**Kick-off: two-person submersible, 100 m**

A coastal research institute wants its own crewed submersible to survey and sample the seabed from its ship. We build to order, so this is one boat this year. It dives free of the ship, with voice contact.

**Needs**
- Working depth 100 m in sea water. Viewports to ASME PVHO-1.
- Payload 250 kg: two people and their kit. It must also dive with a pilot alone. In both cases it hangs neutral and level.
- The pilot sees ahead, and the second person has a view too.
- 1 knot ahead, turning on the spot, and rising and sinking under power. Four hours at full power.
- 72 hours of breathable air for two without the main batteries.
- A way to the surface that works by hand with all power lost.
- Afloat, the entrance sill stands at least 0.4 m above calm water, and one person can open the entrance.
- Room for the institute's own sampler, 240 mm in diameter and 500 mm tall, which works wet.

**Ship**
- Stowage 4.2 m long, 2.2 m wide and 2.6 m high, entrance shut. The boat stands on deck without a cradle.
- One crane wire of 24 mm lifts it with the crew aboard, 5 t at most. Allow twice the weight for the ship's motion.

**Cost and making**
This is a premium product and safety comes before price, but a single boat has to pay for all its tooling. The institute's own crew will service it with ordinary tools.

We have a general fabrication and machine shop, with the usual suppliers for castings, forgings, pressings, mouldings, printed parts, cut and formed sheet, gears, springs, rubber, electronics, heat treatment and coatings.

**Design reasoning**

**What the sea and the crane ask**

At 100 m the sea presses with 1 MPa. That sizes the cabin, battery vessels and windows. The crane sets the other large load: 5 t doubled is 98 kN through one pin. The remaining problem is balance, because the boat must float level with one person or two.

**Two small spheres, not one large one**

Two 1300 mm spheres displace 2.3 m³. One sphere of that volume would be 1.64 m across, and with a 300 mm propeller guard on each side it would measure 2.24 m, over the ship's 2.2 m. I therefore set the spheres in line, 1450 mm apart, joined by a 660 mm tunnel. The pilot kneels forward and the second person sits aft. A 720 mm tower on a sloping neck carries the hatch.

The wall is 12.7 mm S355. Membrane stress is pR/2t = 1 × 650 / 25.4 = 26 MPa. A plain cylinder of the same diameter and wall would carry twice that, and its ends would still need domed heads.

Each sphere is six equal pressed panels. One die makes all twelve and draws them about 275 mm deep, where a hemisphere needs 650 mm. Edges carry a double V with a 3 mm land.

**Windows and sealing faces**

One window looks ahead from the bow sphere. Two stand 57° off the bow on the after sphere. Each is a 440 × 65 mm acrylic disc over a 350 mm opening, and the sea loads it with 1 MPa × π/4 × 440² = 152 kN. It lies between neoprene pads with 0.8 mm of room all round.

Welding would distort a finished seat. The seats are turned from 316 ring with 1.6 mm left on, then faced after welding. On the hull and pods, every steel land that a rubber seal lies on is stainless, since rust there is a leak.

**Batteries that double as ballast**

Eight 12 V, 230 Ah lead-acid blocks sit in two 500 mm pods, which are also the boat's feet. Lithium would be lighter, but the boat already carries eight steel trim slabs of about 20 kg, so saved weight would return as steel. Outside the cabin, the hydrogen stays away from the crew.

The pod wall is 6.35 mm, with hoop stress 1 × 250 / 6.35 = 39 MPa. Hoops at the seams shorten the longest bay to 735 mm. One M16 screw draws each head onto its flange, and the battery tray slides out forward on greased rails.

Full power draws about 60 A. Four fifths of 460 Ah lasts about 6 hours.

**Thrust ahead and down**

Fixed thrusters for each direction would add motors and hull penetrations at a crowded bow. Instead, two bow thrusters tilt from 5° up to 95° down.

- **Bow propellers.** A frameless motor drives each 280 mm propeller directly with 8.2 N m at 880 rpm, or 756 W. Momentum theory gives 416 N at rest, (2 × 1025 × 0.0616 × 756²)^⅓. I count on 315 N. About 3 m² of cluttered front at a drag coefficient of 1 needs 410 N at 1 knot, against 630 N from the pair.
- **Tilt.** Thrust passes through the tilt axis and adds no torque. The gear motor gives 10 N m, and the 18:90 gears make about 45 N m after losses, at 36°/s. A 30 kg thruster could hang 0.15 m off the axis in air before using that up (30 × 9.81 × 0.15 = 44 N m). The teeth carry 45 / 0.09 = 500 N. Two bronze bushes take the overhang at about 0.5 MPa. The sea pushes the shaft inboard with 1 × π/4 × 40² = 1.26 kN, about 3 MPa on the outer bush's flange. A brake holds the angle.
- **Stern propellers.** Two upright units of 2.4 N m work against the pitch that the tilted bow pair causes. At 480 rpm I expect 95 N each.

Housings are turned 6061, filled with oil at or slightly above sea pressure, so the shaft lips do not carry the depth. The four propellers, two of each hand, are investment-cast bronze.

**Trim for one person or two**

Slabs on two rods set the coarse weight, from 6 to 14 of them. A pump moves sea water in and out of upper tanks forward and a stern tank far behind them, so weight and pitch are set separately. On the surface, air fills two side tanks of 160 litres and a 140 litre hood behind the tower: 460 litres, or 470 kg of lift.

**Getting up, getting out**

A 137 kg steel weight hangs under the tunnel on a T-headed spindle. A quarter turn of a lever inside drops it. The estimated 18 N m is 120 N at 150 mm.

The hatch bore is 456 mm. Three lock lugs narrow it to about 406 mm where they stand. I put the lid at 25 kg and its moment at 74 N m. A torsion spring carries 42 N m, which leaves about 70 N at the grip.

**The lift**

A 40 mm pin in double shear joins the link to a 38.1 mm lug on the tunnel. Shear is 98 100 / (2 × 1257) = 39 MPa. Standing on the tunnel alone, the lug would leave all 98 kN to bend one 12.7 mm wall. Its foot therefore runs out 75 mm onto each sphere, at the cost of 13 kg more steel high up. The wire is cast into a socket with a 25 mm throat.

**Making one boat**

Only the panels and tower bowl are pressed. Cylindrical shells are rolled and seam-welded, heads are spun over mandrels, and brackets are cut from stock plate. Flat profiles with bent or coped tubes need almost no tooling.

Motors, drives, pump, valves, lamps, life support, bottles and potted connectors are bought.

**Cables and pipes**

The cables of the pods, stern thrusters and bow equipment enter through five potted connectors in one keel plate, which stay tight if a cable is cut. Each tilting motor's cable runs along the dry 18.5 mm bore of its tilt shaft and twists 50° either way. Every gas bottle has its own steel line, hull valve and reducer, so a leak in one bottle's line empties only that bottle.

**Assembly and service**

1. Weld spheres, tunnel and tower, then cradles, pods, tanks and rail.
2. Machine sealing faces and bores, then blast and paint.
3. Pass floor boards through the bow window opening, and equipment through the 465 mm opening under the bolted cover.
4. Fit thrusters, windows and hatch.
5. Load batteries and bottles, then trim afloat.

**Check against the brief**

Below, the lift and the last weak spot each still need a sum, and the air needs a settled oxygen rate. Each may bring a change. The model that follows has no such change, and all three hold up its release.

- **Depth 100 m:** not yet met. Membrane stresses are low, and elastic buckling is far off: 0.37 E(t/R)² ≈ 30 MPa for the spheres and about 7 MPa for the pods' longest bay. But the strips beside the after sphere's windows, the last weak spot below, are not worked out. The openings and the complete hull are to be pressure-tested.
- **Viewports:** proportioned to PVHO-1 (440/350 = 1.26). Certification is still to come.
- **Payload and level trim:** to be tested afloat for each crew.
- **Views:** one window ahead and two on the after sphere, to be tested with people aboard. The after seat is only 319 mm below the windows' centres, so its user must stoop to look out.
- **1 knot and manoeuvring:** to be tested.
- **Four hours:** about 6 by calculation, to be tested.
- **72 hours of air:** not yet shown. Oxygen lasts 4000 l / 50 l/h = 80 h, but that rate is assumed, and above 55 l/h the bottles miss 72 h. The rate for two has to be settled before release, with larger bottles if it is higher. The reserve battery lasts 2400 / 22 = 109 h. The absorbent is to be tested.
- **Surfacing without power:** the hand release is provided. Its force is to be tested.
- **Sill 0.4 m:** I estimate 0.5 to 0.6 m, to be tested.
- **Opening the hatch:** about 145 N on each knob of the lock, then about 70 N at the grip, both to be tested.
- **Sampler:** met, with 268 mm clear past the pipe and 580 mm of height for 240 × 500 mm.
- **Stowage:** met at 3.76 × 1.92 × 2.34 m in a space of 4.2 × 2.2 × 2.6 m, standing on its pods.
- **Lift:** not yet met. The lug's foot spreads the load over the tunnel and both spheres, but the local bending of their walls under 98 kN has to be worked out before the lug is cut. The lift is then to be proof-loaded. The estimated mass is within 5 t: 3.85 t plus 0.25 t of crew and up to 0.19 t of trim water. The socket takes the 24 mm wire.
- **Cost:** not costed.
- **Voice contact:** an underwater telephone is fitted. Its range is to be tested.
- **Service:** screws and nuts take ordinary keys and spanners, but each battery tray carries 280 kg of blocks and needs a hoist. The institute's crew has yet to try it.

I accept these weak spots:
- If the boat is to stay level, the small stern units limit how much downward bow thrust can be used.
- The hatch spring also pushes against the lock, which I estimate needs 145 N on each knob.
- The after sphere's front panel keeps only about 35 mm of plate between the tunnel opening and each window notch, so those welds need full inspection. I accept this strip only once its stress beside both openings is worked out, before the panel is cut; if it is too high, the side windows must turn further aft, which costs some view ahead.

design.py (build123d, millimetres) builds the pieces and their assembly, and ends with product, the parts list, where each made piece names the folder of its shop programs. Its other words: bodies: what moves as one, the first standing still; joins: how the copies of a body hold; joints: a tree, each at 0 in the pose drawn; after: joints that move first; stops: copies that meet at the end of a range; couples: gears, screws, belts and cables; followers: pushed along until they touch; springs: their two ends; cables: drawn only; order: each copy with the way it comes from, and how far; show: about six seconds of the product at work; comes_out: pulls right out; carries: the load of its use; yearly: how many are made in a year; spec: the ratings, loads, sizes and flows of such a product; drives: what moves each axis; tools: tool points with their payload; balances: it walks, flies, swims or balances. Part 1 of 7:

FILE: design.py
"""A crewed submersible for 100 m. x points to port, y aft, z up; the pods stand on z = 0."""

import functools
import math

from build123d import *


def sin(degrees):
    return math.sin(math.radians(degrees))


def cos(degrees):
    return math.cos(math.radians(degrees))


def polar(r, degrees, about=(0, 0)):
    return about[0] + r * cos(degrees), about[1] + r * sin(degrees)


def leg(hypotenuse, other):
    return math.sqrt(hypotenuse ** 2 - other ** 2)


def circle_of(r, count, start=0):
    return [polar(r, start + 360 * k / count) for k in range(count)]


SIDES = (-1, 1)  # starboard, port
GAP = 0.2  # root gap of a fitted weld
T_THIN, T_SKIN, T_SHEET, T_WALL, T_WEB, T_PLATE, T_THICK, T_HEAVY = 1.52, 3.04, 4.76, 6.35, 9.53, 12.7, 15.88, 19.05  # stock plate
FACE_STOCK, BORE_STOCK = 1.6, 0.4  # left on sealing faces and running bores, which are machined after welding
SLEEVE_TUBE, RAIL_TUBE, STRUT_TUBE, HOOP_TUBE = (48.3, 2.9), (42.4, 3.2), (33.7, 3.2), (26.9, 2.6)  # stock tube: diameter, wall
ROD_BEND = 1.5  # diameters
PITCH = {3: 0.5, 4: 0.7, 5: 0.8, 6: 1, 8: 1.25, 10: 1.5, 12: 1.75, 16: 2, 20: 2.5}  # ISO 261 coarse
FINE = 1.5  # pitch of glands and plugs, EN 60423
CLEAR = {3: 3.4, 4: 4.5, 5: 5.5, 6: 6.6, 8: 9, 10: 11, 16: 17.5}  # ISO 273 medium
CAP_HEAD = {3: (5.5, 2.5), 4: (7, 3), 5: (8.5, 4), 6: (10, 5), 8: (13, 6), 10: (16, 8), 16: (24, 14)}  # ISO 4762: head, key
NUT = {10: (16, 8.4), 16: (24, 14.8), 20: (30, 18)}  # flats, height of the hexagon
WASHER = {16: (17, 30, 3), 20: (21, 37, 3)}  # ISO 7089
BEARING = {6204: (20, 28.6, 47, 14), 6205: (25, 33.6, 52, 15)}  # bore, inner ring, outside, width
BEARING_PLAY, END_FLOAT = 0.025, 0.2  # seats are H7, so that no ring is pressed through its balls; the end bearing's seat is deeper, so that no rotor is pinched
PIN_PRESS = 0.03  # dowels' seats are reamed so much under
STUD_L = 25  # for an M16 lock nut and its washer
CATCH_THREAD, CATCH_BODY_L, CATCH_HEX, CATCH_PIN, CATCH_TRAVEL, CATCH_KNOB, CATCH_HOLE = 16, 26, (19, 8), 8, 8, (31, 29), 8.5  # index plunger
GLAND = {12: (16, 19), 16: (20, 22), 20: (24, 24), 25: (29, 28)}  # by thread: flats, height
GLAND_THREAD, CABLE_PLAY = 7, 0.4
CONNECTOR, CONNECTOR_STUD = {12: (17, 44), 20: (24, 56), 25: (32, 66)}, 12  # potted hull connectors, by thread: flats, height with the wet plug on
VALVE_STUD, VALVE_OUTLET = 12, (30, 26)  # hull valves; the outlet's reach and height
POD_CABLE, BOW_CABLE, STERN_CABLE, FEED_CABLE, WET_CABLE, SONAR_CABLE = 17, 12, 10, 13, 9, 5
WATER_HOSE, AIR_HOSE, OIL_HOSE, GAS_TUBE = 11, 8, 6, 6
GROOVE_PLAY = 0.42  # each side of an O-ring
COLLAR_RIM, COLLAR_EAR, COLLAR_SLIT, COLLAR_WIDE = 16, 24, 6, 40  # pinch collars
LINER_T, LINER_SQUEEZED, LINED_SLIT = 3, 2.5, 12  # the bottles' collars have rubber in them, and a slit that takes up a cylinder's 1 %
UP = (Align.CENTER, Align.CENTER, Align.MIN)
DOWN = (Align.CENTER, Align.CENTER, Align.MAX)

# Pressure hull: two spheres of six pressed panels each, joined by a tunnel
HULL_R, HULL_Z, BOW_Y, AFT_Y = 650, 960, 630, 2080
HULL_T = T_PLATE
SEAM_BEVEL = (2.7, 7)  # depth of the double V outside and inside, which leaves a 3 mm land
WAIST_Y = (BOW_Y + AFT_Y) / 2
TUNNEL_D, TUNNEL_L = 660, 390
SIDE_WINDOW_ANGLE = 57  # off the bow
WINDOW_D, WINDOW_SIGHT, WINDOW_OUT, WINDOW_RING_T = 490, 400, 622, 14
GLASS_D, GLASS_T, WINDOW_OPENING, WINDOW_SEAT_L = 440, 65, 350, 92  # a flat disc in the proportions of ASME PVHO-1
GLASS_PLAY, WINDOW_CORD, PAD_T, PAD_SQUEEZED = 0.8, 5, 2, 1.7  # room a side for the acrylic to grow, its O-ring, and the neoprene that it lies between
REBATE_W, REBATE_H = 0.85, 1.1  # of the O-ring's cord
WINDOW_BOLTS, WINDOW_THREAD = circle_of(234, 12, 15), 19
PIVOT_Y, SLEEVE_D = 275, 76  # tilt axis of the bow thrusters, set back so that a punch can pierce for its sleeve
PENETRATOR_Y, PENETRATOR_Z, PENETRATOR_D, PENETRATOR_BORE, PENETRATOR_L, PENETRATOR_T = 800, 295, 190, 130, 105, 18
PENETRATOR_BOLTS, PENETRATOR_THREAD, PENETRATOR_SEAT = circle_of(80, 6), 15, 20
PENETRATOR_PORTS = list(zip((25, 25, 20, 20, 20), (polar(42, angle) for angle in (162, 18, 234, 306, 90))))  # thread, spot: two pods, two stern thrusters, the junction can
RELEASE_D = 80  # sleeve of the ballast release
TUNNEL_BOSSES_Y = (1250, 1320, 1390, 1460)  # in the tunnel's port side: depth gauge, blow line, a line from each air bottle

# Pale cover on the bow sphere
COAMING_D, COAMING_TOP, COAMING_L, COVER_D, COVER_DOME_R, GASKET_T = 490, 1580, 42, 556, 380, 2.4
FLANGE_T = T_PLATE - FACE_STOCK
COVER_BOLTS = circle_of(264, 12, 15)
COVER_BORE = COAMING_D - 2 * T_PLATE
COVER_Z = COAMING_TOP + FLANGE_T + GASKET_T
COVER_RIM = COVER_BORE / 2 + 4  # where the dome's inner edge stands
COVER_EYE_R = 215

# Tower: a small sphere, parted by a belt that carries the ports
TOWER_R, BOWL_Z, BELT_L = 360, 1700, 165
NECK_ANGLE, NECK_D, NECK_FROM, NECK_L = 34, 496, 572, 88
TOWER_Y = AFT_Y + (BOWL_Z - HULL_Z) * math.tan(math.radians(NECK_ANGLE))
DOME_Z = BOWL_Z + BELT_L
PORT_Z, PORT_D, PORT_SIGHT, PORT_OUT, PORT_RING_T, PORT_ANGLES = 1785, 136, 96, 378, 8, (0, 120, -120)  # angles from the bow toward port
PORT_GLASS_D, PORT_GLASS_T, PORT_OPENING, PORT_SEAT_L, PORT_PLAY, PORT_CORD = 104, 20, 80, 46, 0.4, 3
PORT_BOLTS, PORT_THREAD = circle_of(61, 6), 10
BOSS_D, BOSS_L, BOSS_OUT, PLUG_ANGLES = 30, 26, 370, (-38, -52, -68, -82)
LEAD_ANGLES = (-140, -160, 160, 140, 100)  # bosses for the transducer's cable, two oxygen lines, the cabin's equalising valve and its relief valve
CLEAT_ANGLE, CLEAT_D, CLEAT_OUT, CLEAT_H, CLEAT_BAR = -17, 16, 40, 205, 110
MAST_ANGLE, MAST_FOOT, MAST_LEAN, MAST_L = -120, 20, 15, 250  # the foot's latitude on the dome
TRANSDUCER_D, TRANSDUCER_L, TRANSDUCER_STEM = 85, 105, 40

# Hatch: hinged on the starboard quarter, locked by three arms
HATCH_Z, HATCH_D, HATCH_BORE, HATCH_SEAT_L, HATCH_TURN = 2135, 496, 456, 50, -65
LID_RIM_T, LID_BORE, LID_R, LID_DOME_R = 18, 430, 240, 520
LID_SEAL_R, LID_REBATE = 240, 4.4  # for a soft ring, 50 Shore, which the lock squeezes by 12 %
HINGE_X, HINGE_UP, HINGE_PIN, HINGE_HEAD, HINGE_EYE, HATCH_OPEN = -285, 30, 20, 32, 24, 100
HINGE_FLOAT = 1.5  # each way in the beams' slots, so that the lid lies flat on its seat
BEAM_Y, BEAM_TOP, BEAM_END = 42, 105, 125
HINGE_LUG_Y = BEAM_Y + T_WEB + 1  # the lid floats 1 mm each way
STOP_BAR_D, STOP_BAR_L, SPRING_BAR_L = 16, 2 * (HINGE_LUG_Y + T_PLATE), 2 * (BEAM_Y + T_WEB)
SPRING_WIRE, SPRING_R, SPRING_COILS, SPRING_PITCH, SPRING_LEGS, SPRING_WOUND = 8, 30, 8, 8.6, (185, 50), 105  # between the beams: 42 N m of the shut lid's 74
SPRING_ARM, SPRING_RISE = 170, 6  # the long leg rises over the dome and lifts halfway from the lid's rim to its middle, which spares the lock
ARBOR_D, ARBOR_L = 46, 2 * BEAM_Y - 1
HATCH_CATCH_R, HATCH_CATCH_ANGLE, HATCH_CATCH_EAR, CATCH_RIDE = 42, 118, 17, 6.8  # from the hinge; the pin rides on the beam, so far drawn, until it drops in
SPINDLE_D, SPINDLE_HEAD, SPINDLE_KEY, SPINDLE_FLATS, SPINDLE_HUB_R = 25, 40, 36, 18, 48  # lock and release spindles
SPINDLE_PLAY = 0.5  # along each spindle, so that its nut never clamps the sleeve
STOP_PIN_R, STOP_PIN_D, STOP_PIN_L, STOP_PIN_SEAT, STOP_SLOT = 29, 12, 26, 16, 13
LID_BOSS_D, LID_BOSS_FROM, LID_BOSS_TO = 80, -22, 88
SPIDER_R, LOCK_TURN, KNOB_R, DOG_R, DOG_OUT, DOG_L = 221, 60, 185, 212, 3, 25
LOCK_LUG_R, LOCK_LUG_ANGLES, LOCK_RAMP = (206, 240), (-5, 14), (3, 4)  # the ramp's rise, which takes up the hinge's float, and its angle
GRIP_D, GRIP_L, GRIP_DROP = 30, 165, 14

# Battery pods
POD_X, POD_Z, POD_D, HOOP_D = 680, 265, 500, 530
POD_Y, POD_END_L, POD_MID_L = 350, 735, 525
POD_CROWN, POD_KNUCKLE, POD_BOSS_D, POD_BOSS_HOLE = 300, 150, 70, 40
POD_SEAMS = (POD_END_L, POD_END_L + POD_MID_L, 2 * POD_END_L + POD_MID_L)  # from the mouth
MOUTH_BORE, HEAD_BORE, HEAD_SEAL, HEAD_GROOVE = 440, 482, (492, 6), (8, 4.7)  # the groove: wide, deep
HEAD_FLANGE_T = T_THICK - FACE_STOCK
STRONGBACK_W, STRONGBACK_T, STRONGBACK_BOLT, TIE_SCREW_L = (150, 50), T_HEAVY, 229, 220  # wide at its middle and ends
GLAND_BOSS_D, GLAND_BOSS_L, GLAND_BOSS_AT, POD_PORT_D = 36, 24, 130, 42  # the pod's cable rises well aft of the tilted guard
SERVICE_ANGLE, CHARGING_SOCKET_L = 20, 36  # the bosses for purging and charging
POD_EYES_AT, POD_EYE_ANGLE, HEAD_EYE_LATITUDE = (850, 1400), 20, 40
HANDLE_D, HANDLE_SPAN, HANDLE_H, TOP_HANDLE_AT, TOP_HANDLE_ANGLE, HEAD_HANDLE_ANGLE, HEAD_HANDLE_SPREAD = 12, 130, 45, 330, 28, 24, 11
BATTERY, BATTERIES, BATTERY_GAP = (268, 470, 229), 4, 10.6
TRAY_W, TRAY_LIP, TRAY_L, TRAY_DROP, TRAY_FROM = 290, 45, 1980, 150, 8
BEARERS_AT, HOLD_DOWN_W, HOLD_DOWN_ROD_L, RECOMBINER_AT = (12, 990, 1950), 40, 265, 760
TRAY_RAIL, TRAY_RAIL_X = (25, 25, 2), 120
POST_X, POST_IN, POST_H, FUSE_H, PLUG, PLUG_AT, PLUG_BOLT = -70, 40, 18, 30, (47, 110, 20), 250, 35

# Cradles, side bars and air bottles
BOTTLE_X, BOTTLE_Z, BOTTLE_D, BOTTLE_L, BOTTLE_Y = 295, 200, 229, 1660, 545  # 50 litres
AIR_COLLAR_OFF, BOTTLE_WAY_D = 117, 242  # collars stand so far inside each sphere's centre; the cradles only pass the bottles
HORN_X, HORN_Z = 695, 1228
CRADLE_WAYS = [(420, 405, 60), (85, 215, 60)]  # for cables: x, z, diameter
ANODE_X, ANODE_Z, ANODE_D, ANODE_T, ANODE_SEAT = 60, 125, 90, 20, 10  # zinc, against rust beside the bronze propellers
BAR_Z, POST_Y, POST_L, NOTCH_D = 625, (530, 1690), (240, 150), 34
TRIM_X, TRIM_Z, TRIM_Y, TRIM_L, TRIM_RIBS_AT, BALL_D = 505, 640, 1105, 130, (10, 70), 200
TRIM_DRAIN = 80  # below the tank's axis
TANK_RELIEF_L, TANK_RELIEF_OUT = 36, 44  # in the port of each trim tank
OXYGEN_X, OXYGEN_Y, OXYGEN_D, OXYGEN_L, OXYGEN_Z, OXYGEN_SPAN = 450, 2690, 171, 600, 790, 160  # 10 litres each: 80 hours for two
OXYGEN_SEAT_BORE = 120  # the bottle's shoulder stands in it
KEEL_Y, KEEL_Z, TRIM_SLAB, TRIM_SLABS, TRIM_RODS, TRIM_ROD_L = 2540, 215, (400, 250, 25.4), 8, [(-60, 75), (60, 75)], 420  # 20 kg a slab; the rods take 14, for a pilot alone
STERN_TANK_Y, STERN_TANK_L, STERN_SADDLE_SPAN, STERN_SADDLE_W = 2985, 530, 300, 200  # upright, for 55 litres of trim water

# Stern ballast tank: an open-bottomed hood over the stern trim tank, whose 140 litres of air lift the tower
HOOD_W, HOOD_Y, HOOD_Z, HOOD_SLOPE = 920, (2800, 3250), (1140, 1560), (135, 210)  # the slope clears the tower: aft, up
HOOD_VENT_Y, HOOD_BRACKET_X, HOOD_BRACKET_DROP, HOOD_BRACKET_IN = 3090, 230, (270, 30), 60  # the brackets reach so far below its edge, fore and aft, and so far up inside
STERN_DRUM = (2880, 1040)  # the stern thrusters' compensators, on the brackets: aft, up

# Upper tanks (60 litres of trim water each, at the pump's 12 bar), ballast tanks (160 litres of air each) and deck
TANK_X, TANK_Z, TANK_D, TANK_Y, RIB_D = 615, 1530, 330, 140, 366
TANK_END_T = 25.4
EARS_Y, RIBS_Y, STRAP_Y, STRAP_W, EAR_R, EAR_ANGLE = (140, 310), (560, 760), 210, 70, 210, 35
BALLAST_Y, BALLAST_TOP, BALLAST_FOOT = (860, 1430, 2300), 1640, (1000, 1237)  # bulkheads; lower edges of the fore and aft parts
BALLAST_OUT, BALLAST_IN = (742, 830), (698, 445)  # x at the fore part's foot and at the top
WASH_DOWN, WASH_OUT = 45, 8  # the wash-out plug's boss: from the top, and proud of the skin
VENT_X, VENT_WAY_D = 630, 80  # each vent stands on its tank's top, under a hole in the deck
LIMBER_GAP, LIMBER_D, TANK_BOSS_AT = 5, 50, 660
PLANK_SECTION, PLANK_Y, PLANK_L = [(850, 1666), (850, 1696), (776, 1745), (730, 1745)], 140, 2340
PLANK_BRACKETS_Y, PLANK_EYE_Y, FAIRLEADS_Y, FAIRLEAD_L = (880, 1400, 2270), 1850, (740, 1690), 110
NAME_BOARD, NAME_BOARD_AT, SKIN_STRAP, SKIN_STRAP_AT = (490, 125), (1170, 1518), (200, 325), (2060, 1405)  # long, high; aft, up
DECK_BEAM, DECK_BEAMS_Y, DECK_W = (70, 40, 3), (1340, 2110), 1440
LIFT_Y, LIFT_Z, LIFT_EYE, LIFT_T, LIFT_PIN, LIFT_HEAD = 1446, 1842, 66, 38.1, 40, 62
LIFT_FOOT = (240, 150)  # half the length of the lug's foot, and the height of its toes above the tunnel; they end short of the spheres' seams
CHEEK_W, CHEEK_L, SOCKET_D, SOCKET_L = 96, 210, 120, 255
SOCKET_POCKET, SOCKET_POCKET_Z, SOCKET_POCKET_FLOOR, SOCKET_POCKET_R = (84, 48), 54, 48, 10
BAIL_Y, BAIL_D, BAIL_SPAN, BAIL_H, BAIL_BEND = 1740, 30, 210, 190, 75

# Guard rail and bumper
RAIL_X, RAIL_Z, RAIL_FRONT, RAIL_NOSE, RAIL_SHOULDER, RAIL_JOINT, RAIL_END = 935, 1220, -490, 690, -110, 310, 2400
RAIL_BEND, RAIL_SLEEVE_L = 100, 60
STRUT_LANDING, STANCHION_Y = -6, 2360  # latitude on the bow sphere
BUMPER_X, BUMPER_Y, BUMPER_Z = 430, -270, 35
HANGER_Y, HANGER_TOP, STAY_TOP = 60, 410, (-90, 320)

# Bow thrusters: z runs forward, x toward the hull; the tilt axis passes through the pad
THRUSTER_X, BODY_D, BODY_FROM, BODY_TO, TAIL_L = 780, 168, -140, 165, 62
TILT_MIDDLE, TILT = 45, 50  # nose down, and the swing each way from there
BOW_MOTOR = (115, 50, 6.5, 87, 72, 2.8, 24, 28, 2.6)  # frameless: outside, stack, end windings, bore, rotor's bore, rim, slots, poles, lead
AIR_GAP, LEAD_L = 0.6, 15
STATOR_Z, WEB_Z, WEB_WAYS, WEB_WAY_D, PAD_X, PAD_Z, PAD_L = 72, (22, 42), [(-42, 0), (42, 0)], 20, 76, -35, 76
NOSE_FLANGE, NOSE_D, NOSE_TO, NOSE_BEARINGS_Z, SPIGOT_L = 12, (126, 64), 272, 220, 20
NOSE_BOLTS = circle_of(73, 6)
TAIL_SCREW_Z, TAIL_SCREW_ANGLES, FILL_Z, BLADDER_D, BLADDER_L = BODY_FROM + 21, (60, 180, 300), (12, 136), 90, 46  # a plug to fill by, and one to bleed by
TAIL_PILOT_D, TAIL_PILOT_L, TAIL_SEAL_Z, TAIL_TOP, PAD_LEAD_IN = 118, 27, BODY_FROM + 40, BODY_FROM + 48, 1.5  # the O-ring passes the screws' holes untouched
SEAL_TRACK_D, SEAL_SLEEVE_L, LIP_PRELOAD = 24, 16, 0.3  # the lip runs on a hard sleeve; the shaft behind it lies under the bearings' bore, so that they pass over it
HUB_Z, HUB_D, HUB_L, HUB_BORE, PROP_KEY = 278, 56, 50, 20, (6, 6, 32)
PROP_D, PROP_PITCH, BLADES, BLADE_ANGLE, BLADE_ROOT_R, BLADE_T = 280, 170, 3, 62, 2, (11, 4, 2.5)  # thickness along the axis: root, tip, edges
GUARD_D, GUARD_W, GUARD_Z, SPOKE_ANGLES = 300, 45, 283, (90, 210, 330)

# Tilt joints: z runs inboard from the sleeve's inner end, x aft
SLEEVE_X, SLEEVE_L, TILT_SHAFT_D, TILT_BORE, WHEEL_SEAT_D, TILT_SEALS_Z = 385, 205, 40, 18.5, 35, (-158, -144)
BUSH_D, BUSH_L, BUSH_FLANGE_D, BUSH_FLANGE_T = 46, 35, 52, 10
TILT_FLANGE_D, TILT_FLANGE_T, TILT_SPIGOT_D, TILT_SPIGOT_L, TILT_ARM_D, TILT_CONNECTOR_L = 72, 10, 30, 14, 48, 22
TILT_BOLTS, SLEEVE_BOLTS, GEAR_MOTOR_BOLTS = circle_of(30, 4, 45), circle_of(32, 4, 45), circle_of(22, 4, 45)
MODULE, WHEEL_TEETH, PINION_TEETH, BACKLASH, WHEEL_Z, WHEEL_FACE, TILT_STOP_R, WHEEL_KEY = 2, 90, 18, 0.12, 21.5, 12, 60, (10, 8, 20)
PINION_HUB, PINION_BORE, PINION_KEY, GEAR_MOTOR_PILOT = 28, 12.02, (4, 4, 20), 32
GEAR_COVER_R, GEAR_COVER_T, GEAR_COVER_EAR, GEAR_COVER_BOLT = (95, 28), 2.5, 4, 36  # inside, round wheel and pinion
PULLER_HOLES = circle_of(60, 2, 90)  # in the wheel
GEAR_CENTRES = MODULE * (WHEEL_TEETH + PINION_TEETH) / 2
WHEEL_FROM, WHEEL_TO = BUSH_FLANGE_T + 0.2, WHEEL_Z + WHEEL_FACE
PINION_SCREW_Z = WHEEL_FROM + 5
TILT_PAD_Z = SLEEVE_X - THRUSTER_X + PAD_X
TILT_END = WHEEL_TO + 7

# Stern thrusters: z runs down from the can's rim
STERN_X, STERN_Y, STERN_Z, CAN_D, CAN_L, STEM_D, STEM_SEAT, STEM_TO = 640, 2690, 845, 112, 115, 56, 200, 305
STERN_MOTOR = (85, 23, 5.5, 63, 51, 2.2, 18, 20, 2)
STERN_STATOR_Z, STERN_BEARING_Z, STERN_LID_T, STERN_GLAND, STERN_WAY_D = 70, 90, 12, (31.5, 0), 10.5
STERN_BOLTS = circle_of(49.5, 4, 45)
STERN_OIL_PORT, STEM_BUSH_D, STEM_BUSH_L, STEM_BUSH_Z, OIL_WAY = (-31.5, 0), 34, 24, 270, (4, 4)  # the bush steadies the shaft at its seal
STERN_SHIFT = STEM_TO - NOSE_TO  # the shaft's end is the bow thrusters', so much further on
SOCKET_RING_D, SOCKET_RING_L, FENDER_R, FENDERS_Z, STERN_SPOKE_ANGLES = 84, 70, 216, (278, 365), (70, 180, 290)
SOCKET_SCREWS = [(125, 18), (235, 18)]  # angle, z

# Ballast release under the tunnel
RELEASE_Z, RELEASE_TURN, LEVER_L, T_BAR, RELEASE_COLLAR, RELEASE_CATCH_R = (440, 690), 90, 150, (150, 50), (36, 10), 31
SLAB, SLAB_SLOT, SLAB_GAP, SOLE, KEEPER = (340, 560, 50.8), (170, 76), 6, (200, 220), (110, 400)  # the gap under the keeper takes the slabs' tolerance and paint
GUIDE_Y, GUIDE_D, GUIDE_L, GUIDE_LAND, GUIDE_SHANK, GUIDE_HOLE = 160, (57, 32), 40, 6, 24, 62  # short stainless cones in loose holes
SHOE_SCREWS, THRUST_WASHER, RELEASE_SPINDLE_D = circle_of(24, 2), (44, 26, 1.5), 24.9

# Sampling canister, echo sounder's box, beacon, float and lamps
# The canister only houses a sampler, which each cruise brings, and the float is fixed, with no line or release
CANISTER_X, CANISTER_Y, CANISTER_Z, CANISTER_D, CANISTER_L, CANISTER_LID_D = -608, -210, 1108, 280, 580, 316
CANISTER_BANDS_Z, CANISTER_BAND_W, CANISTER_KNOB = (175, 490), 16, (28, 90)
CANISTER_BOLTS = circle_of(150, 4, 20)
CANISTER_FLOOD, CANISTER_VENT = 30, 10  # it floods and drains freely
PIPE_TUBE, PIPE_BEND, PIPE_ANGLE, GAUGE_ANGLES = (14, 2), 28, 160, (-86, -76)
CANISTER_ROD, CANISTER_ROD_ANGLE, CANISTER_ROD_Z, CANISTER_EYE_ANGLE, CANISTER_EYE_Z = (14, 380), 186, 130, 145, 548
PLATFORM_X, BALL_X, BALL_Y, BALL_HOLE = (-300, 160), -215, -320, 100
BOX_W, BOX_H, BOX_DEEP, BOX_Y, BEZEL_W, SOUNDER_Z = 264, 246, 140, -145, 20, 180
BOX_PORT, BOX_PORT_AT, BOX_RAIL_SPAN, BOX_RAIL_H, BOX_RAIL_AT, PLATFORM_EYE_AT = (64, 40), (54, 84), 170, 40, (-25, -125), (60, -280)
SOUNDER_GLAND_Y = BOX_Y + 90
BOX_LIP = 30  # a welded wall closes the port side
BEACON_X, BEACON_Y, BEACON_D, BEACON_L, BEACON_FOOT = 104, -95, 68, 335, (50, 26)
LAMP_Z, LAMP_D, LAMP_L, LAMP_GRIP, LAMP_ANGLE = 1265, 85, 290, 110, 30  # the collar stands so far behind the glass, and the bracket so far ahead of the beam
LAMP_PIVOTS, LAMP_TOE = (800, 715), (45, 0)  # from the sphere's axis, and aimed outboard: the starboard lamp shines past the canister
LAMP_FOOT, LAMP_THREAD = (56, 70), 18  # the collar's foot: wide, below the axis
LAMP_BRACKET_ROOT, LAMP_BRACKET_TIP = (550, 170), (830, 60)  # from the sphere's axis, wide

# Rack under the bow
RACK_Y, RACK_Z, RACK_X = 196, (130, 450), BUMPER_X - STRUT_TUBE[0] / 2 - T_WEB
RACK_WAYS, RACK_WAY_D = [(360, 205), (360, 385)], 64
STAY_X = RACK_X - STRUT_TUBE[0] / 2
PUMP_Y, PUMP_Z, PUMP_D, PUMP_X, PUMP_HEAD, PUMP_COLLARS_X = 0, 390, 170, (-14, 310), (110, 230), (175, 270)
JUNCTION_Y, JUNCTION_Z, JUNCTION_X, JUNCTION_TUBE, JUNCTION_FLANGE_D, JUNCTION_BORE, JUNCTION_BRACKETS_X = 98, 215, (-310, 290), (159, 4.5), 190, 136, (-40, 180)
JUNCTION_BOLTS, JUNCTION_GLANDS, JUNCTION_FLANGE_T, JUNCTION_CAP_T = circle_of(85, 6, 30), circle_of(36, 3), 16, 12
FILTER_Y, FILTER_Z, FILTER_D, FILTER_X, FILTER_COLLAR_X = 35, 550, 100, (-15, 135), 0
MANIFOLD, MANIFOLD_Y, MANIFOLD_Z, MANIFOLD_BOLTS_Z = (208, 70, 230), -95, 490, (640, 690)
SENDERS_AT, SENDER_L = [(40 + 32 * k, 190) for k in range(5)], 50  # on the manifold's back, one on the line of each trim tank
DRUM_Y, DRUM_Z, DRUM_D, DRUM_L = 0, 520, 180, 48

# Cabin
FLOOR_Z, STOOL, STOOL_X, CUSHION_T = 500, (290, 300, 110), -40, 25
SEAT_BOARD_W, BOARD_SEAM, FLOOR_BEARER_Y, FLOOR_SCREWS_X = 300, 2, 290, (-225, -160, 80, 145)  # three boards a sphere, each narrow enough to pass a window's opening
CHEST_REST, CHEST_REST_Y, KNEE_PAD, KNEE_PAD_Y = (250, 280, 190), 510, (290, 250), 785  # the pilot kneels, his eyes on the bow window's axis
STAND_Y, STAND_L, STAND_UNITS_X = 270, 76, (-95, 95, 0)  # under the window: two thrust levers and the compass
SHELF_ANGLES, SHELF_FROM, SHELF_L, SHELF_UNITS = (32, 8, 20), 505, 200, [(560, -50), (560, 50)]  # two forward, one aft: they keep sea water and gas out of the cabinet
RUNG_D, RUNG_OUT, RUNG_SPREAD, RUNG_LATITUDES = 16, 90, 12, (-8, 15)  # under the neck
CABINET_X, CABINET_Y, CABINET_DEEP, CABINET_L, CABINET_H, CABINET_LIP = 170, 450, 170, 380, 380, 40
CABLE_SLOT, CABLE_SLOT_AT = (44, 250), (75, 200)  # in the cabinet's floor
CABINET_FEET, CABINET_WAY_D = [(65, 25), (110, CABINET_L - 25)], 70
COVER_SCREWS_AT = [(z, y) for z in (24, CABINET_H - 24) for y in (40, CABINET_L - 40)]
DRIVE, CONTACTOR, CONVERTER, FUSES = (80, 36), (64, 50), (80, 40), (34, 30)  # wide, high
MODULE_BOLT = 58  # of each of these: half the span of their screws
DRIVES_AT, CONTACTOR_AT, CONVERTER_AT, FUSES_AT = [(55 + 90 * k, 115) for k in range(4)], (50, 255), (135, 255), [(170, 29), (305, 29)]  # on the back wall: aft, up
BOARD, BOARD_CORNER, BOARD_AT, BOARD_BOLTS, STANDOFF_H = (150, 100, 1.6), 3, (280, 250), [(x, y) for x in (-70, 70) for y in (-45, 45)], 10
BOARD_PLUGS = {"supply": (56, -38), "stop": (56, 38), "contactor": (36, 38), "life support": (36, -38), "starboard tilt": (2, -38), "port tilt": (2, 38),
               "drives": (-30, -38), "bow": (-54, -38), "fore lever": (-30, 38), "aft lever": (-52, 38), "brakes": (41, 14)}
TELEPHONE_AT, TELEPHONE_BOX, TELEPHONE_BOLT = (245, -170), (120, 130, 160), 80
LOCKER_AT, LOCKER_BOLT, ABSORBENT_BOX, RESERVE_BOX = (-290, 0), 185, (140, 340, 360), (180, 340, 300)  # on the starboard boards
CABLE_BEND = 3.5  # diameters
CONTROL_NECK = 22  # IEC 60947-5-1 panel hole
CONTROLS_AT = {"stop": (48, 50), "switch": (48, 310), "monitor": (120, 45), "panel": (120, 170), "breaker": (120, 315)}
SCRUBBER_AT, SCRUBBER_D, SCRUBBER_H, SCRUBBER_BOLT, EXTINGUISHER_AT, EXTINGUISHER_BOLT = (330, 0), 160, 320, 95, (215, 180), 70


# ---- Sketches and features ----

class Via(tuple):
    """A point on the arc between its two neighbours in an outline."""


def outline(*corners):
    """A face through corners (x, y); a third number rounds that corner or, if negative, chamfers it."""
    points = []
    for k, corner in enumerate(corners):
        if len(corner) == 2:
            points.append(corner)
            continue
        here, size = Vector(*corner[:2]), corner[2]
        back, on = [(Vector(*corners[i % len(corners)][:2]) - here).normalized() for i in (k - 1, k + 1)]
        half = back.get_angle(on) / 2
        run = -size if size < 0 else size * cos(half) / sin(half)
        crown = [Via(here + (back + on).normalized() * (size / sin(half) - size))] if size > 0 else []
        points += [tuple(here + back * run), *crown, tuple(here + on * run)]
    edges = []
    for k, start in enumerate(points):
        following, after = points[(k + 1) % len(points)], points[(k + 2) % len(points)]
        if isinstance(following, Via):
            edges.append(Edge.make_three_point_arc(start, tuple(following), after))
        elif not isinstance(start, Via):
            edges.append(Edge.make_line(start, following))
    face = Face(Wire(edges))
    return face if face.normal_at().Z > 0 else -face


def half_section(*corners):
    """The outline of a round piece, as (radius, z)."""
    return Plane.XZ * outline(*corners)


def ring_groove(r, z, cord):
    """Corners of an O-ring's groove (ISO 3601-2) centred at z on a shaft of radius r, rising in z."""
    floor, half = r - 0.78 * cord, cord / 2 + GROOVE_PLAY
    return (r, z - half), (floor, z - half), (floor, z + half), (r, z + half)


def thread_end(d, shoulder, end):
    """Corners of a threaded stud from its shoulder at z to its end, with a relief (DIN 76)."""
    way, root = math.copysign(1, end - shoulder), d / 2 - 0.75 * PITCH[d]
    return (root, shoulder), (root, shoulder + 4.2 * way), (d / 2, shoulder + 4.2 * way), (d / 2, end, -0.75 * PITCH[d])


def aim(at, z, x=None):
    return Plane(origin=at, z_dir=z, x_dir=x).location


def bore(d, depth, *places):
    """Holes that run down from each place."""
    with Locations(*places):
        Cylinder(d / 2, depth, align=DOWN, mode=Mode.SUBTRACT)


def tap(d, depth, *places, pitch=None):
    """Blind threads, drilled three pitches deeper."""
    pitch = pitch or PITCH[d]
    bore(d, depth, *places)
    bore(round(d - pitch, 1), depth + 3 * pitch, *places)


def through(d, *spots):
    """Holes along z through the whole piece."""
    with Locations(*spots):
        Hole(d / 2)


def level(z, spots):
    return [(x, y, z) for x, y in spots]


def arc_slot(r, pin, width, start, end):
    """The slot about the origin whose ends stop a pin at these two angles."""
    spare = math.degrees((width - pin) / 2 / r)
    a, b, half = start + spare, end - spare, width / 2
    return outline(polar(r + half, a), Via(polar(r + half, (a + b) / 2)), polar(r + half, b), Via(polar(half, b + 90, polar(r, b))),
                   polar(r - half, b), Via(polar(r - half, (a + b) / 2)), polar(r - half, a), Via(polar(half, a - 90, polar(r, a))))


def offset_line(points, by):
    """A polyline moved to its left."""
    ways = [(Vector(*b) - Vector(*a)).normalized() for a, b in zip(points, points[1:])]
    lefts = [Vector(-w.Y, w.X) for w in ways]
    mitres = [lefts[0], *((a + b) / (1 + a.dot(b)) for a, b in zip(lefts, lefts[1:])), lefts[-1]]
    return [tuple(Vector(*p) + m * by)[:2] for p, m in zip(points, mitres)]


def bend_radius(t):
    return 1.25 * t


def folded(points, t):
    """The section of a folded sheet whose outside runs through points, turning left at each bend."""
    inside, r = offset_line(points, t), bend_radius(t)
    return outline(points[0], *((*p, r + t) for p in points[1:-1]), points[-1], inside[-1], *((*p, r) for p in inside[-2:0:-1]), inside[0])


# ---- Families of pieces ----

def flat_ring(outside, inside, t, hole=0, spots=()):
    with BuildPart() as ring:
        with BuildSketch():
            Circle(outside / 2)
            if inside:
                Circle(inside / 2, mode=Mode.SUBTRACT)
        extrude(amount=t)
        if spots:
            through(hole, *spots)
    return ring.part


def rolled(d, t, length, holes=()):
    """A rolled shell along z with its seam at -x. holes: (diameter of the boss, angle, z), cut in the flat."""
    with BuildPart() as shell:
        Cylinder(d / 2, length, rotation=(0, 0, 180), align=UP)
        Cylinder(d / 2 - t, length, rotation=(0, 0, 180), align=UP, mode=Mode.SUBTRACT)
        for boss, angle, z in holes:
            r = boss / 2 + GAP
            spread = r / leg(d / 2 - t, r)
            for reach in (0.4 * d, 0.55 * d):
                with BuildSketch(Plane((*polar(reach, angle), z), x_dir=(*polar(1, angle + 90), 0), z_dir=(*polar(1, angle), 0))):
                    Ellipse(reach * spread, r)
            loft(ruled=True, mode=Mode.SUBTRACT)
    return shell.part


def dish_line(arcs, inward=0):
    """Corners along the arcs (radius, centre, from, to) of a spun piece, from its crown out."""
    corners = [polar(arcs[0][0] - inward, arcs[0][2], arcs[0][1])]
    for r, centre, start, end in arcs:
        corners += [Via(polar(r - inward, (start + end) / 2, centre)), polar(r - inward, end, centre)]
    return corners


def dish(arcs, t, boss=0):
    with BuildPart() as spun:
        revolve(half_section(*dish_line(arcs), *dish_line(arcs, t)[::-1]), Axis.Z)
        if boss:
            through(boss + GAP, (0, 0))
    return spun.part


def latitude(sphere, r):
    """The angle above the equator at which a sphere is r from its axis."""
    return math.degrees(math.acos(r / sphere))


def tube(size, length, start=0, end=0, copes=()):
    """A sawn tube along z, its ends mitred about y. copes: (diameter, z) of tubes along y that it fits against."""
    d, wall = size
    with BuildPart() as piece:
        with BuildSketch(Plane.XY.offset(-d)):
            Circle(d / 2)
            Circle(d / 2 - wall, mode=Mode.SUBTRACT)
        extrude(amount=length + 2 * d)
        split(bisect_by=Plane((0, 0, 0), z_dir=(-sin(start), 0, cos(start))), keep=Keep.TOP)
        split(bisect_by=Plane((0, 0, length), z_dir=(-sin(end), 0, cos(end))), keep=Keep.BOTTOM)
        for other, z in copes:
            with Locations((0, 0, z)):
                Cylinder(other / 2 + GAP / 2, 2 * d, rotation=(90, 0, 0), mode=Mode.SUBTRACT)
    return piece.part


def box_section(size, length):
    high, wide, wall = size
    with BuildPart() as piece:
        with BuildSketch():
            RectangleRounded(wide, high, 2 * wall)
            RectangleRounded(wide - 2 * wall, high - 2 * wall, wall, mode=Mode.SUBTRACT)
        extrude(amount=length)
    return piece.part


def flat_plate(size, t):
    with BuildPart() as plate:
        with BuildSketch():
            RectangleRounded(*size, 6)
        extrude(amount=t)
    return plate.part


def cope_back(size, other):
    """How far from the other tube's axis a coped tube is sawn, so that its horns end blunt."""
    return leg(other / 2, size[0] / 2 - size[1] / 2)


def strut(span, other, size, end=0):
    """A tube coped to another that lies along y, cope_back below the origin; span runs from that axis."""
    back = cope_back(size, other)
    return tube(size, span - back, end=end, copes=[(other, -back)])


def bent(size, points, radius):
    """Tube or rod (wall 0) bent through points."""
    d, wall = size
    with BuildPart() as piece:
        with BuildLine() as path:
            FilletPolyline(*points, radius=radius)
        with BuildSketch(Plane(points[0], z_dir=Vector(points[1]) - Vector(points[0]))):
            Circle(d / 2)
            if wall:
                Circle(d / 2 - wall, mode=Mode.SUBTRACT)
        sweep(path=path.line)
    return piece.part


def pinch_seat(d):
    """Where the screw of a collar sits."""
    return aim((COLLAR_WIDE / 2, d / 2 + COLLAR_RIM + COLLAR_EAR / 2 - 2, T_PLATE / 2), (1, 0, 0), (0, 1, 0))


def collar(d, reach, foot, hull=0, slit=COLLAR_SLIT):
    """A slit ring with a pinch screw at +y. Its foot reaches toward -y: to a flat, or to the centre of a hull of that radius."""
    rim, ear = d / 2 + COLLAR_RIM, (COLLAR_WIDE - slit) / 2
    with BuildPart() as piece:
        with BuildSketch():
            Circle(rim)
            RectangleRounded(COLLAR_WIDE, rim + COLLAR_EAR, 2, align=(Align.CENTER, Align.MIN))
            Rectangle(foot, reach, align=(Align.CENTER, Align.MAX))
            if hull:
                with Locations((0, -reach)):
                    Circle(hull, mode=Mode.SUBTRACT)
            Circle(d / 2 + 0.1, mode=Mode.SUBTRACT)
            Rectangle(slit, 2 * rim, align=(Align.CENTER, Align.MIN), mode=Mode.SUBTRACT)
        extrude(amount=T_PLATE)
        bore(CLEAR[6], ear + 1, pinch_seat(d))
        bore(6, COLLAR_WIDE, pinch_seat(d))
    return piece.part


def collar_liner(d):
    """As thick as it is before the collar is drawn up."""
    outside = lined(d) + 0.2
    with BuildPart() as strip:
        with BuildSketch():
            Circle(outside / 2)
            Circle(outside / 2 - LINER_T, mode=Mode.SUBTRACT)
            Rectangle(LINED_SLIT, outside, align=(Align.CENTER, Align.MIN), mode=Mode.SUBTRACT)
        extrude(amount=T_PLATE)
    return strip.part


def lined(d):
    """The size of the collar for a bottle."""
    return d + 2 * LINER_SQUEEZED


# ---- Standard parts ----

@functools.cache
def cap_screw(d, length):
    head, key = CAP_HEAD[d]
    with BuildPart() as screw:
        revolve(half_section((0, -length), (d / 2, -length, -min(0.6, 0.12 * d)), (d / 2, 0), (head / 2, 0), (head / 2, d, -0.1 * d), (0, d)), Axis.Z)
        with BuildSketch(Plane.XY.offset(d)):
            RegularPolygon(key / 2, 6, major_radius=False)
        extrude(amount=-0.55 * d, mode=Mode.SUBTRACT)
    return screw.part


@functools.cache
def set_screw(d, length):
    with BuildPart() as screw:
        revolve(half_section((0, -length), (d / 2, -length, -min(0.6, 0.12 * d)), (d / 2, 0), (0, 0)), Axis.Z)
        with BuildSketch():
            RegularPolygon(d / 4, 6, major_radius=False)
        extrude(amount=-0.6 * d, mode=Mode.SUBTRACT)
    return screw.part


def threaded_rod(d, length):
    with BuildPart() as rod:
        revolve(half_section((0, -length), (d / 2, -length, -0.6), (d / 2, 0), (0, 0)), Axis.Z)
    return rod.part


@functools.cache
def nut(d, flats=None, height=None):
    with BuildPart() as piece:
        with BuildSketch():
            RegularPolygon((flats or NUT[d][0]) / 2, 6, major_radius=False)
            Circle(d / 2, mode=Mode.SUBTRACT)
        extrude(amount=height or NUT[d][1])
    return piece.part


def lock_nut(d):
    """With a nylon insert."""
    flats, height = NUT[d]
    with BuildPart() as piece:
        add(nut(d))
        revolve(half_section((d / 2, height), (0.47 * flats, height), (0.4 * flats, height + 0.3 * d), (d / 2, height + 0.3 * d)), Axis.Z)
    return piece.part


@functools.cache
def washer(d):
    return flat_ring(WASHER[d][1], WASHER[d][0], WASHER[d][2])


@functools.cache
def dowel(d, length):
    with BuildPart() as pin:
        revolve(half_section((0, 0), (d / 2, 0, -0.1 * d), (d / 2, length, -0.1 * d), (0, length)), Axis.Z)
    return pin.part


@functools.cache
def o_ring(inside, cord):
    with BuildPart() as ring:
        Torus((inside + cord) / 2, cord / 2)
    return ring.part


@functools.cache
def inner_ring(number):
    inside, ring, _, width = BEARING[number]
    return flat_ring(ring, inside, width)


@functools.cache
def outer_ring(number):
    _, ring, outside, width = BEARING[number]
    with BuildPart() as race:
        revolve(half_section((ring / 2 + 0.1, 0.3), (outside / 2 - 4, 0.3), (outside / 2 - 4, 0), (outside / 2, 0), (outside / 2, width), (outside / 2 - 4, width),
                             (outside / 2 - 4, width - 0.3), (ring / 2 + 0.1, width - 0.3)), Axis.Z)
    return race.part


@functools.cache
def parallel_key(width, height, length):
    """DIN 6885 A, along x, standing on z = 0."""
    with BuildPart() as key:
        with BuildSketch():
            SlotOverall(length, width)
        extrude(amount=height)
    return key.part


@functools.cache
def gland(d, cable):
    flats, height = GLAND[d]
    with BuildPart() as body:
        revolve(half_section((0, -GLAND_THREAD), (d / 2, -GLAND_THREAD), (d / 2, 0), (flats / 2 - 1, 0), (flats / 2 - 1, height, 3), (0, height)), Axis.Z)
        with BuildSketch(Plane.XY, Plane.XY.offset(0.45 * height)):
            RegularPolygon(flats / 2, 6, major_radius=False)
        extrude(amount=0.28 * height)
        through(cable + CABLE_PLAY, (0, 0))
    return body.part


@functools.cache
def union(d, hose):
    with BuildPart() as body:
        add(gland(d, hose - 3))
        bore(hose + CABLE_PLAY, GLAND[d][1], (0, 0, GLAND[d][1]))
    return body.part


@functools.cache
def connector(d, wall, height=None):
    """Its pins are potted in, so it stays tight when its cable is cut. Its tail reaches through the wall."""
    flats, height = CONNECTOR[d][0], height or CONNECTOR[d][1]
    with BuildPart() as body:
        revolve(half_section((0, -wall), (d / 2 - 2, -wall, -1), (d / 2 - 2, -CONNECTOR_STUD), (d / 2, -CONNECTOR_STUD), (d / 2, 0), (flats / 2 - 1, 0), (flats / 2 - 1, 0.65 * height),
                             (0.33 * flats, height), (0, height)), Axis.Z)
        with BuildSketch():
            RegularPolygon(flats / 2, 6, major_radius=False)
        extrude(amount=10)
    return body.part


def make_hull_valve():
    """An angle valve with a tee handle; its outlet takes a tube at +x."""
    reach, high = VALVE_OUTLET
    with BuildPart() as valve:
        revolve(half_section((0, -VALVE_STUD), (6, -VALVE_STUD), (6, 0), (10, 0), (10, 38, -2), (4, 38), (4, 44), (0, 44)), Axis.Z)
        with BuildSketch():
            RegularPolygon(11, 6, major_radius=False)
        extrude(amount=12)
        with BuildSketch(Plane.YZ.shift_origin((0, 0, high))):
            RegularPolygon(7, 6, major_radius=False)
        extrude(amount=reach)
        with BuildSketch(Plane.XY.offset(44)):
            SlotOverall(50, 12)
        extrude(amount=8)
    return valve.part


def make_catch_body():
    with BuildPart() as body:
        revolve(half_section((0, -CATCH_BODY_L), (CATCH_THREAD / 2, -CATCH_BODY_L, -0.9), (CATCH_THREAD / 2, 0), (0, 0)), Axis.Z)
        with BuildSketch():
            RegularPolygon(CATCH_HEX[0] / 2, 6, major_radius=False)
        extrude(amount=CATCH_HEX[1])
        through(CATCH_PIN + 0.06, (0, 0))
    return body.part


def make_catch_pin():
    """With its knob, standing out."""
    tip, low, r, high = -CATCH_BODY_L - CATCH_TRAVEL, CATCH_HEX[1] + 0.1, CATCH_KNOB[0] / 2, CATCH_KNOB[1]
    with BuildPart() as pin:
        revolve(half_section((0, tip), (CATCH_PIN / 2, tip, -0.6), (CATCH_PIN / 2, low), (0.62 * r, low), (0.62 * r, low + 0.35 * high, 8), (r, low + 0.6 * high, 4), (r, low + high, 8), (0, low + high)), Axis.Z)
    return pin.part


def make_grommet():
    r = CABINET_WAY_D / 2
    with BuildPart() as grommet:
        revolve(half_section((r - 5, 3, 1), (r - 5, -T_THIN - 3, 1), (r + 4, -T_THIN - 3, 1), (r + 4, -T_THIN), (r, -T_THIN), (r, 0), (r + 4, 0), (r + 4, 3, 1)), Axis.Z)
    return grommet.part


# ---- Shapes worked out from the sizes ----

PANEL_HOLES = {  # diameter, x
    "bow front": (WINDOW_D, 0), "bow top": (COAMING_D, 0), "bow rear": (TUNNEL_D, 0), "aft front": (TUNNEL_D, 0),
    "bow side": (SLEEVE_D, PIVOT_Y - BOW_Y), "bow bottom": (PENETRATOR_D, PENETRATOR_Y - BOW_Y),
}
PANEL_NOTCHES = {  # seats that straddle a seam: diameter, lean off the panel's pole, which way
    "aft front": [(WINDOW_D, SIDE_WINDOW_ANGLE, 0), (WINDOW_D, SIDE_WINDOW_ANGLE, 180)], "aft side": [(WINDOW_D, 90 - SIDE_WINDOW_ANGLE, 180)],
    "aft top": [(NECK_D, NECK_ANGLE, 0)], "aft rear": [(NECK_D, 90 - NECK_ANGLE, 90)],
}
TUNNEL_HOLES = [(RELEASE_D, 90, TUNNEL_L / 2), *((BOSS_D, 0, TUNNEL_L / 2 + y - WAIST_Y) for y in TUNNEL_BOSSES_Y)]
BELT_HOLES = [(d, angle, PORT_Z - BOWL_Z) for d, angles in ((PORT_D, PORT_ANGLES), (BOSS_D, PLUG_ANGLES + LEAD_ANGLES)) for angle in angles]
PENETRATOR_WALL = PENETRATOR_T + 20
COVER_ARCS = [(COVER_DOME_R, (0, -leg(COVER_DOME_R - T_WALL, COVER_RIM)), 90, latitude(COVER_DOME_R - T_WALL, COVER_RIM))]
TOWER_ARCS = [(TOWER_R, (0, 0), 90, 0)]
LID_INSIDE = LID_DOME_R - T_WALL
LID_ARCS = [(LID_DOME_R, (0, LID_RIM_T - leg(LID_INSIDE, LID_R)), 90, latitude(LID_INSIDE, LID_R))]
STOP_BAR = polar(HINGE_EYE + STOP_BAR_D / 2, HATCH_OPEN + 180, polar(45, HATCH_OPEN + 90, (HINGE_X, HINGE_UP)))  # the open lid's heels rest on it
HATCH_CATCH_AT, HATCH_CATCH_HOLE = (polar(HATCH_CATCH_R, HATCH_CATCH_ANGLE - angle, (HINGE_X, HINGE_UP)) for angle in (0, HATCH_OPEN))  # in the lug, in the beam
LOCK_LUG_EDGE = [polar(r, LOCK_LUG_ANGLES[1]) for r in LOCK_LUG_R]
SPRING_REST = SPRING_R + (SPRING_WIRE + STOP_BAR_D) / 2  # from the hinge to the line along a leg through its bar's centre
SPRING_BAR = polar(SPRING_ARM, SPRING_RISE, polar(SPRING_REST, SPRING_RISE + 90, (HINGE_X, HINGE_UP)))
SPRING_TURN = 360 * SPRING_COILS + 90 - SPRING_RISE + math.degrees(math.atan2(HINGE_UP - STOP_BAR[1], HINGE_X - STOP_BAR[0]) - math.acos(SPRING_REST / math.dist(STOP_BAR, (HINGE_X, HINGE_UP))))
SPRING_L = SPRING_PITCH * SPRING_TURN / 360
SPRING_TIPS = [(SPRING_LEGS[0], SPRING_R, 0), (*polar(SPRING_LEGS[1], SPRING_TURN + 180, polar(SPRING_R, SPRING_TURN + 90)), SPRING_L)]
LOCK_SHOULDER = LID_BOSS_TO - LID_BOSS_FROM + SPINDLE_PLAY

MAST_ROOT = leg(TOWER_R, STRUT_TUBE[0] / 2 - STRUT_TUBE[1]) + GAP / 2
MAST_MITRE, MAST_SCREW_Z, MAST_CABLE_Z = MAST_FOOT + MAST_LEAN - 90, MAST_L - 15, MAST_L - 90
CLEAT_PATH = [(TOWER_R + GAP / 2, 0, 0), (TOWER_R + CLEAT_OUT, 0, 0), (TOWER_R + CLEAT_OUT, 0, CLEAT_H)]

KNUCKLE_AT = (POD_D / 2 - POD_KNUCKLE, 0)
CROWN_AT = (0, -leg(POD_CROWN - POD_KNUCKLE, KNUCKLE_AT[0]))
KNUCKLE_ANGLE = latitude(POD_CROWN - POD_KNUCKLE, KNUCKLE_AT[0])
POD_ARCS = [(POD_CROWN, CROWN_AT, 90, KNUCKLE_ANGLE), (POD_KNUCKLE, KNUCKLE_AT, KNUCKLE_ANGLE, 0)]
POD_BOSS_Z = CROWN_AT[1] + leg(POD_CROWN, POD_BOSS_HOLE / 2) + GAP / 2
POD_HOLES = [(POD_PORT_D, angle, GLAND_BOSS_AT) for angle in (0, SERVICE_ANGLE)]
TANK_ARCS, BALL_ARCS = [(TANK_D / 2, (0, 0), 90, 0)], [(BALL_D / 2, (0, 0), 90, 0)]
TANK_L, TANK_HOLES = BALLAST_Y[0] - TANK_END_T - TANK_Y, [(GLAND_BOSS_D, 0, TANK_BOSS_AT)]
TRIM_ANGLE = math.degrees(math.atan2(TRIM_Z - HULL_Z, TRIM_X))
TRIM_PORT = polar(TRIM_DRAIN, -90 - TRIM_ANGLE)
TRAY_SECTION = [(-TRAY_W / 2, TRAY_LIP), (-TRAY_W / 2, 0), (TRAY_W / 2, 0), (TRAY_W / 2, TRAY_LIP)]
BATTERY_STEP = BATTERY[1] + BATTERY_GAP
HOLD_DOWNS_AT = [TRAY_L / 2 + 8 + k * BATTERY_STEP for k in range(-2, 3)]  # along the tray
PLUG_BOLTS = [(0, PLUG_AT - HOLD_DOWNS_AT[2] + s * PLUG_BOLT) for s in SIDES]  # on the hold-down
POSTS = [(POST_X, s * (BATTERY[1] / 2 - POST_IN), BATTERY[2] + POST_H) for s in SIDES]
TRAY_RAIL_L = BEARERS_AT[2] + T_PLATE - BEARERS_AT[0]
RECOMBINER_SPOT = (0, RECOMBINER_AT - HOLD_DOWNS_AT[2])
TRAY_LOCK = (90, BEARERS_AT[0] + T_PLATE / 2 - TRAY_FROM)
HANDLE_PATH, BOX_RAIL_PATH = ([(-span / 2, 0, 0), (-span / 2, 0, high), (span / 2, 0, high), (span / 2, 0, 0)] for span, high in ((HANDLE_SPAN, HANDLE_H), (BOX_RAIL_SPAN, BOX_RAIL_H)))
HEAD_HANDLE_PATH, RUNG_PATH = ([(r * sin(a), 0, r * cos(a)) for r, a in ((foot, -spread), (foot + rise, -spread), (foot + rise, spread), (foot, spread))]
                               for foot, rise, spread in ((POD_CROWN, HANDLE_H, HEAD_HANDLE_SPREAD), (HULL_R - HULL_T - GAP, -RUNG_OUT, RUNG_SPREAD)))
BAIL_PATH = [(0, -BAIL_SPAN / 2, 0), (0, -BAIL_SPAN / 2, BAIL_H), (0, BAIL_SPAN / 2, BAIL_H), (0, BAIL_SPAN / 2, 0)]
RAIL_HALF = [(RAIL_NOSE, RAIL_FRONT, 0), (RAIL_X, RAIL_SHOULDER, 0), (RAIL_X, RAIL_JOINT, 0)]
RAIL_PATH = [(-x, y, z) for x, y, z in RAIL_HALF[::-1]] + RAIL_HALF
LANDING = polar(leg(HULL_R, STRUT_TUBE[0] / 2 - STRUT_TUBE[1]) + GAP / 2, STRUT_LANDING, (0, HULL_Z))
STRUT_SLOPE = math.degrees(math.atan2(RAIL_Z - LANDING[1], RAIL_X - LANDING[0]))
PLANK_INSIDE = offset_line(PLANK_SECTION, T_SKIN)
STANCHION_TOP = [(a + b) / 2 for a, b in zip(*PLANK_INSIDE[1:3])]
STANCHION_LEAN = math.degrees(math.atan2(RAIL_X - STANCHION_TOP[0], STANCHION_TOP[1] - RAIL_Z))
PLANK_SLOPE = math.degrees(math.atan2(PLANK_SECTION[2][1] - PLANK_SECTION[1][1], PLANK_SECTION[1][0] - PLANK_SECTION[2][0]))
BUMPER_SIDE_L = BOW_Y - T_PLATE / 2 - BUMPER_Y
STRUTS = {  # coped tubes: span from the other tube's axis, its diameter, their own size, mitre of the far end
    "fore": (math.dist((RAIL_X, RAIL_Z), LANDING), RAIL_TUBE[0], STRUT_TUBE, STRUT_LANDING - STRUT_SLOPE),
    "aft": ((RAIL_X - HORN_X) / cos(STRUT_SLOPE), RAIL_TUBE[0], STRUT_TUBE, -STRUT_SLOPE),
    "tie": (RAIL_X - HORN_X, RAIL_TUBE[0], STRUT_TUBE),
    "stanchion": (math.dist((RAIL_X, RAIL_Z), STANCHION_TOP), RAIL_TUBE[0], STRUT_TUBE, -STANCHION_LEAN - PLANK_SLOPE),
    "hanger": (HANGER_TOP - BUMPER_Z, STRUT_TUBE[0], STRUT_TUBE),
    "stay": (math.dist((BUMPER_Y, BUMPER_Z), STAY_TOP), STRUT_TUBE[0], STRUT_TUBE),
    "stern arm": (STERN_Y - AFT_Y - T_PLATE / 2, SOCKET_RING_D, RAIL_TUBE),
}
LIFT_GRIP = LIFT_T + 2 * T_PLATE + 1.2
DECK_Z = BALLAST_TOP + DECK_BEAM[0]
SKIN_LEAN = math.degrees(math.atan2(BALLAST_OUT[1] - BALLAST_OUT[0], BALLAST_TOP - BALLAST_FOOT[0]))
LINER_LEAN = math.degrees(math.atan2(BALLAST_IN[0] - BALLAST_IN[1], BALLAST_TOP - BALLAST_FOOT[0]))
BALLAST_L = [b - a - T_SHEET for a, b in zip(BALLAST_Y, BALLAST_Y[1:])]


def ballast_edge(xs, z):
    return xs[0] + (xs[1] - xs[0]) * (z - BALLAST_FOOT[0]) / (BALLAST_TOP - BALLAST_FOOT[0]), z


def sphere_cut(centre, y, t):
    """The radius that a plate filling y to y + t must clear on the sphere about centre."""
    return leg(HULL_R, max(y - centre, centre - y - t, 0)) + GAP / 2


SKIN_SECTIONS = [[ballast_edge(BALLAST_OUT, z), (BALLAST_OUT[1], BALLAST_TOP), (BALLAST_IN[1] - 10, BALLAST_TOP)] for z in BALLAST_FOOT]
WASH_AT = ballast_edge(BALLAST_OUT, BALLAST_TOP - WASH_DOWN)
VENT_Y = BALLAST_Y[2] - BALLAST_L[1] / 2
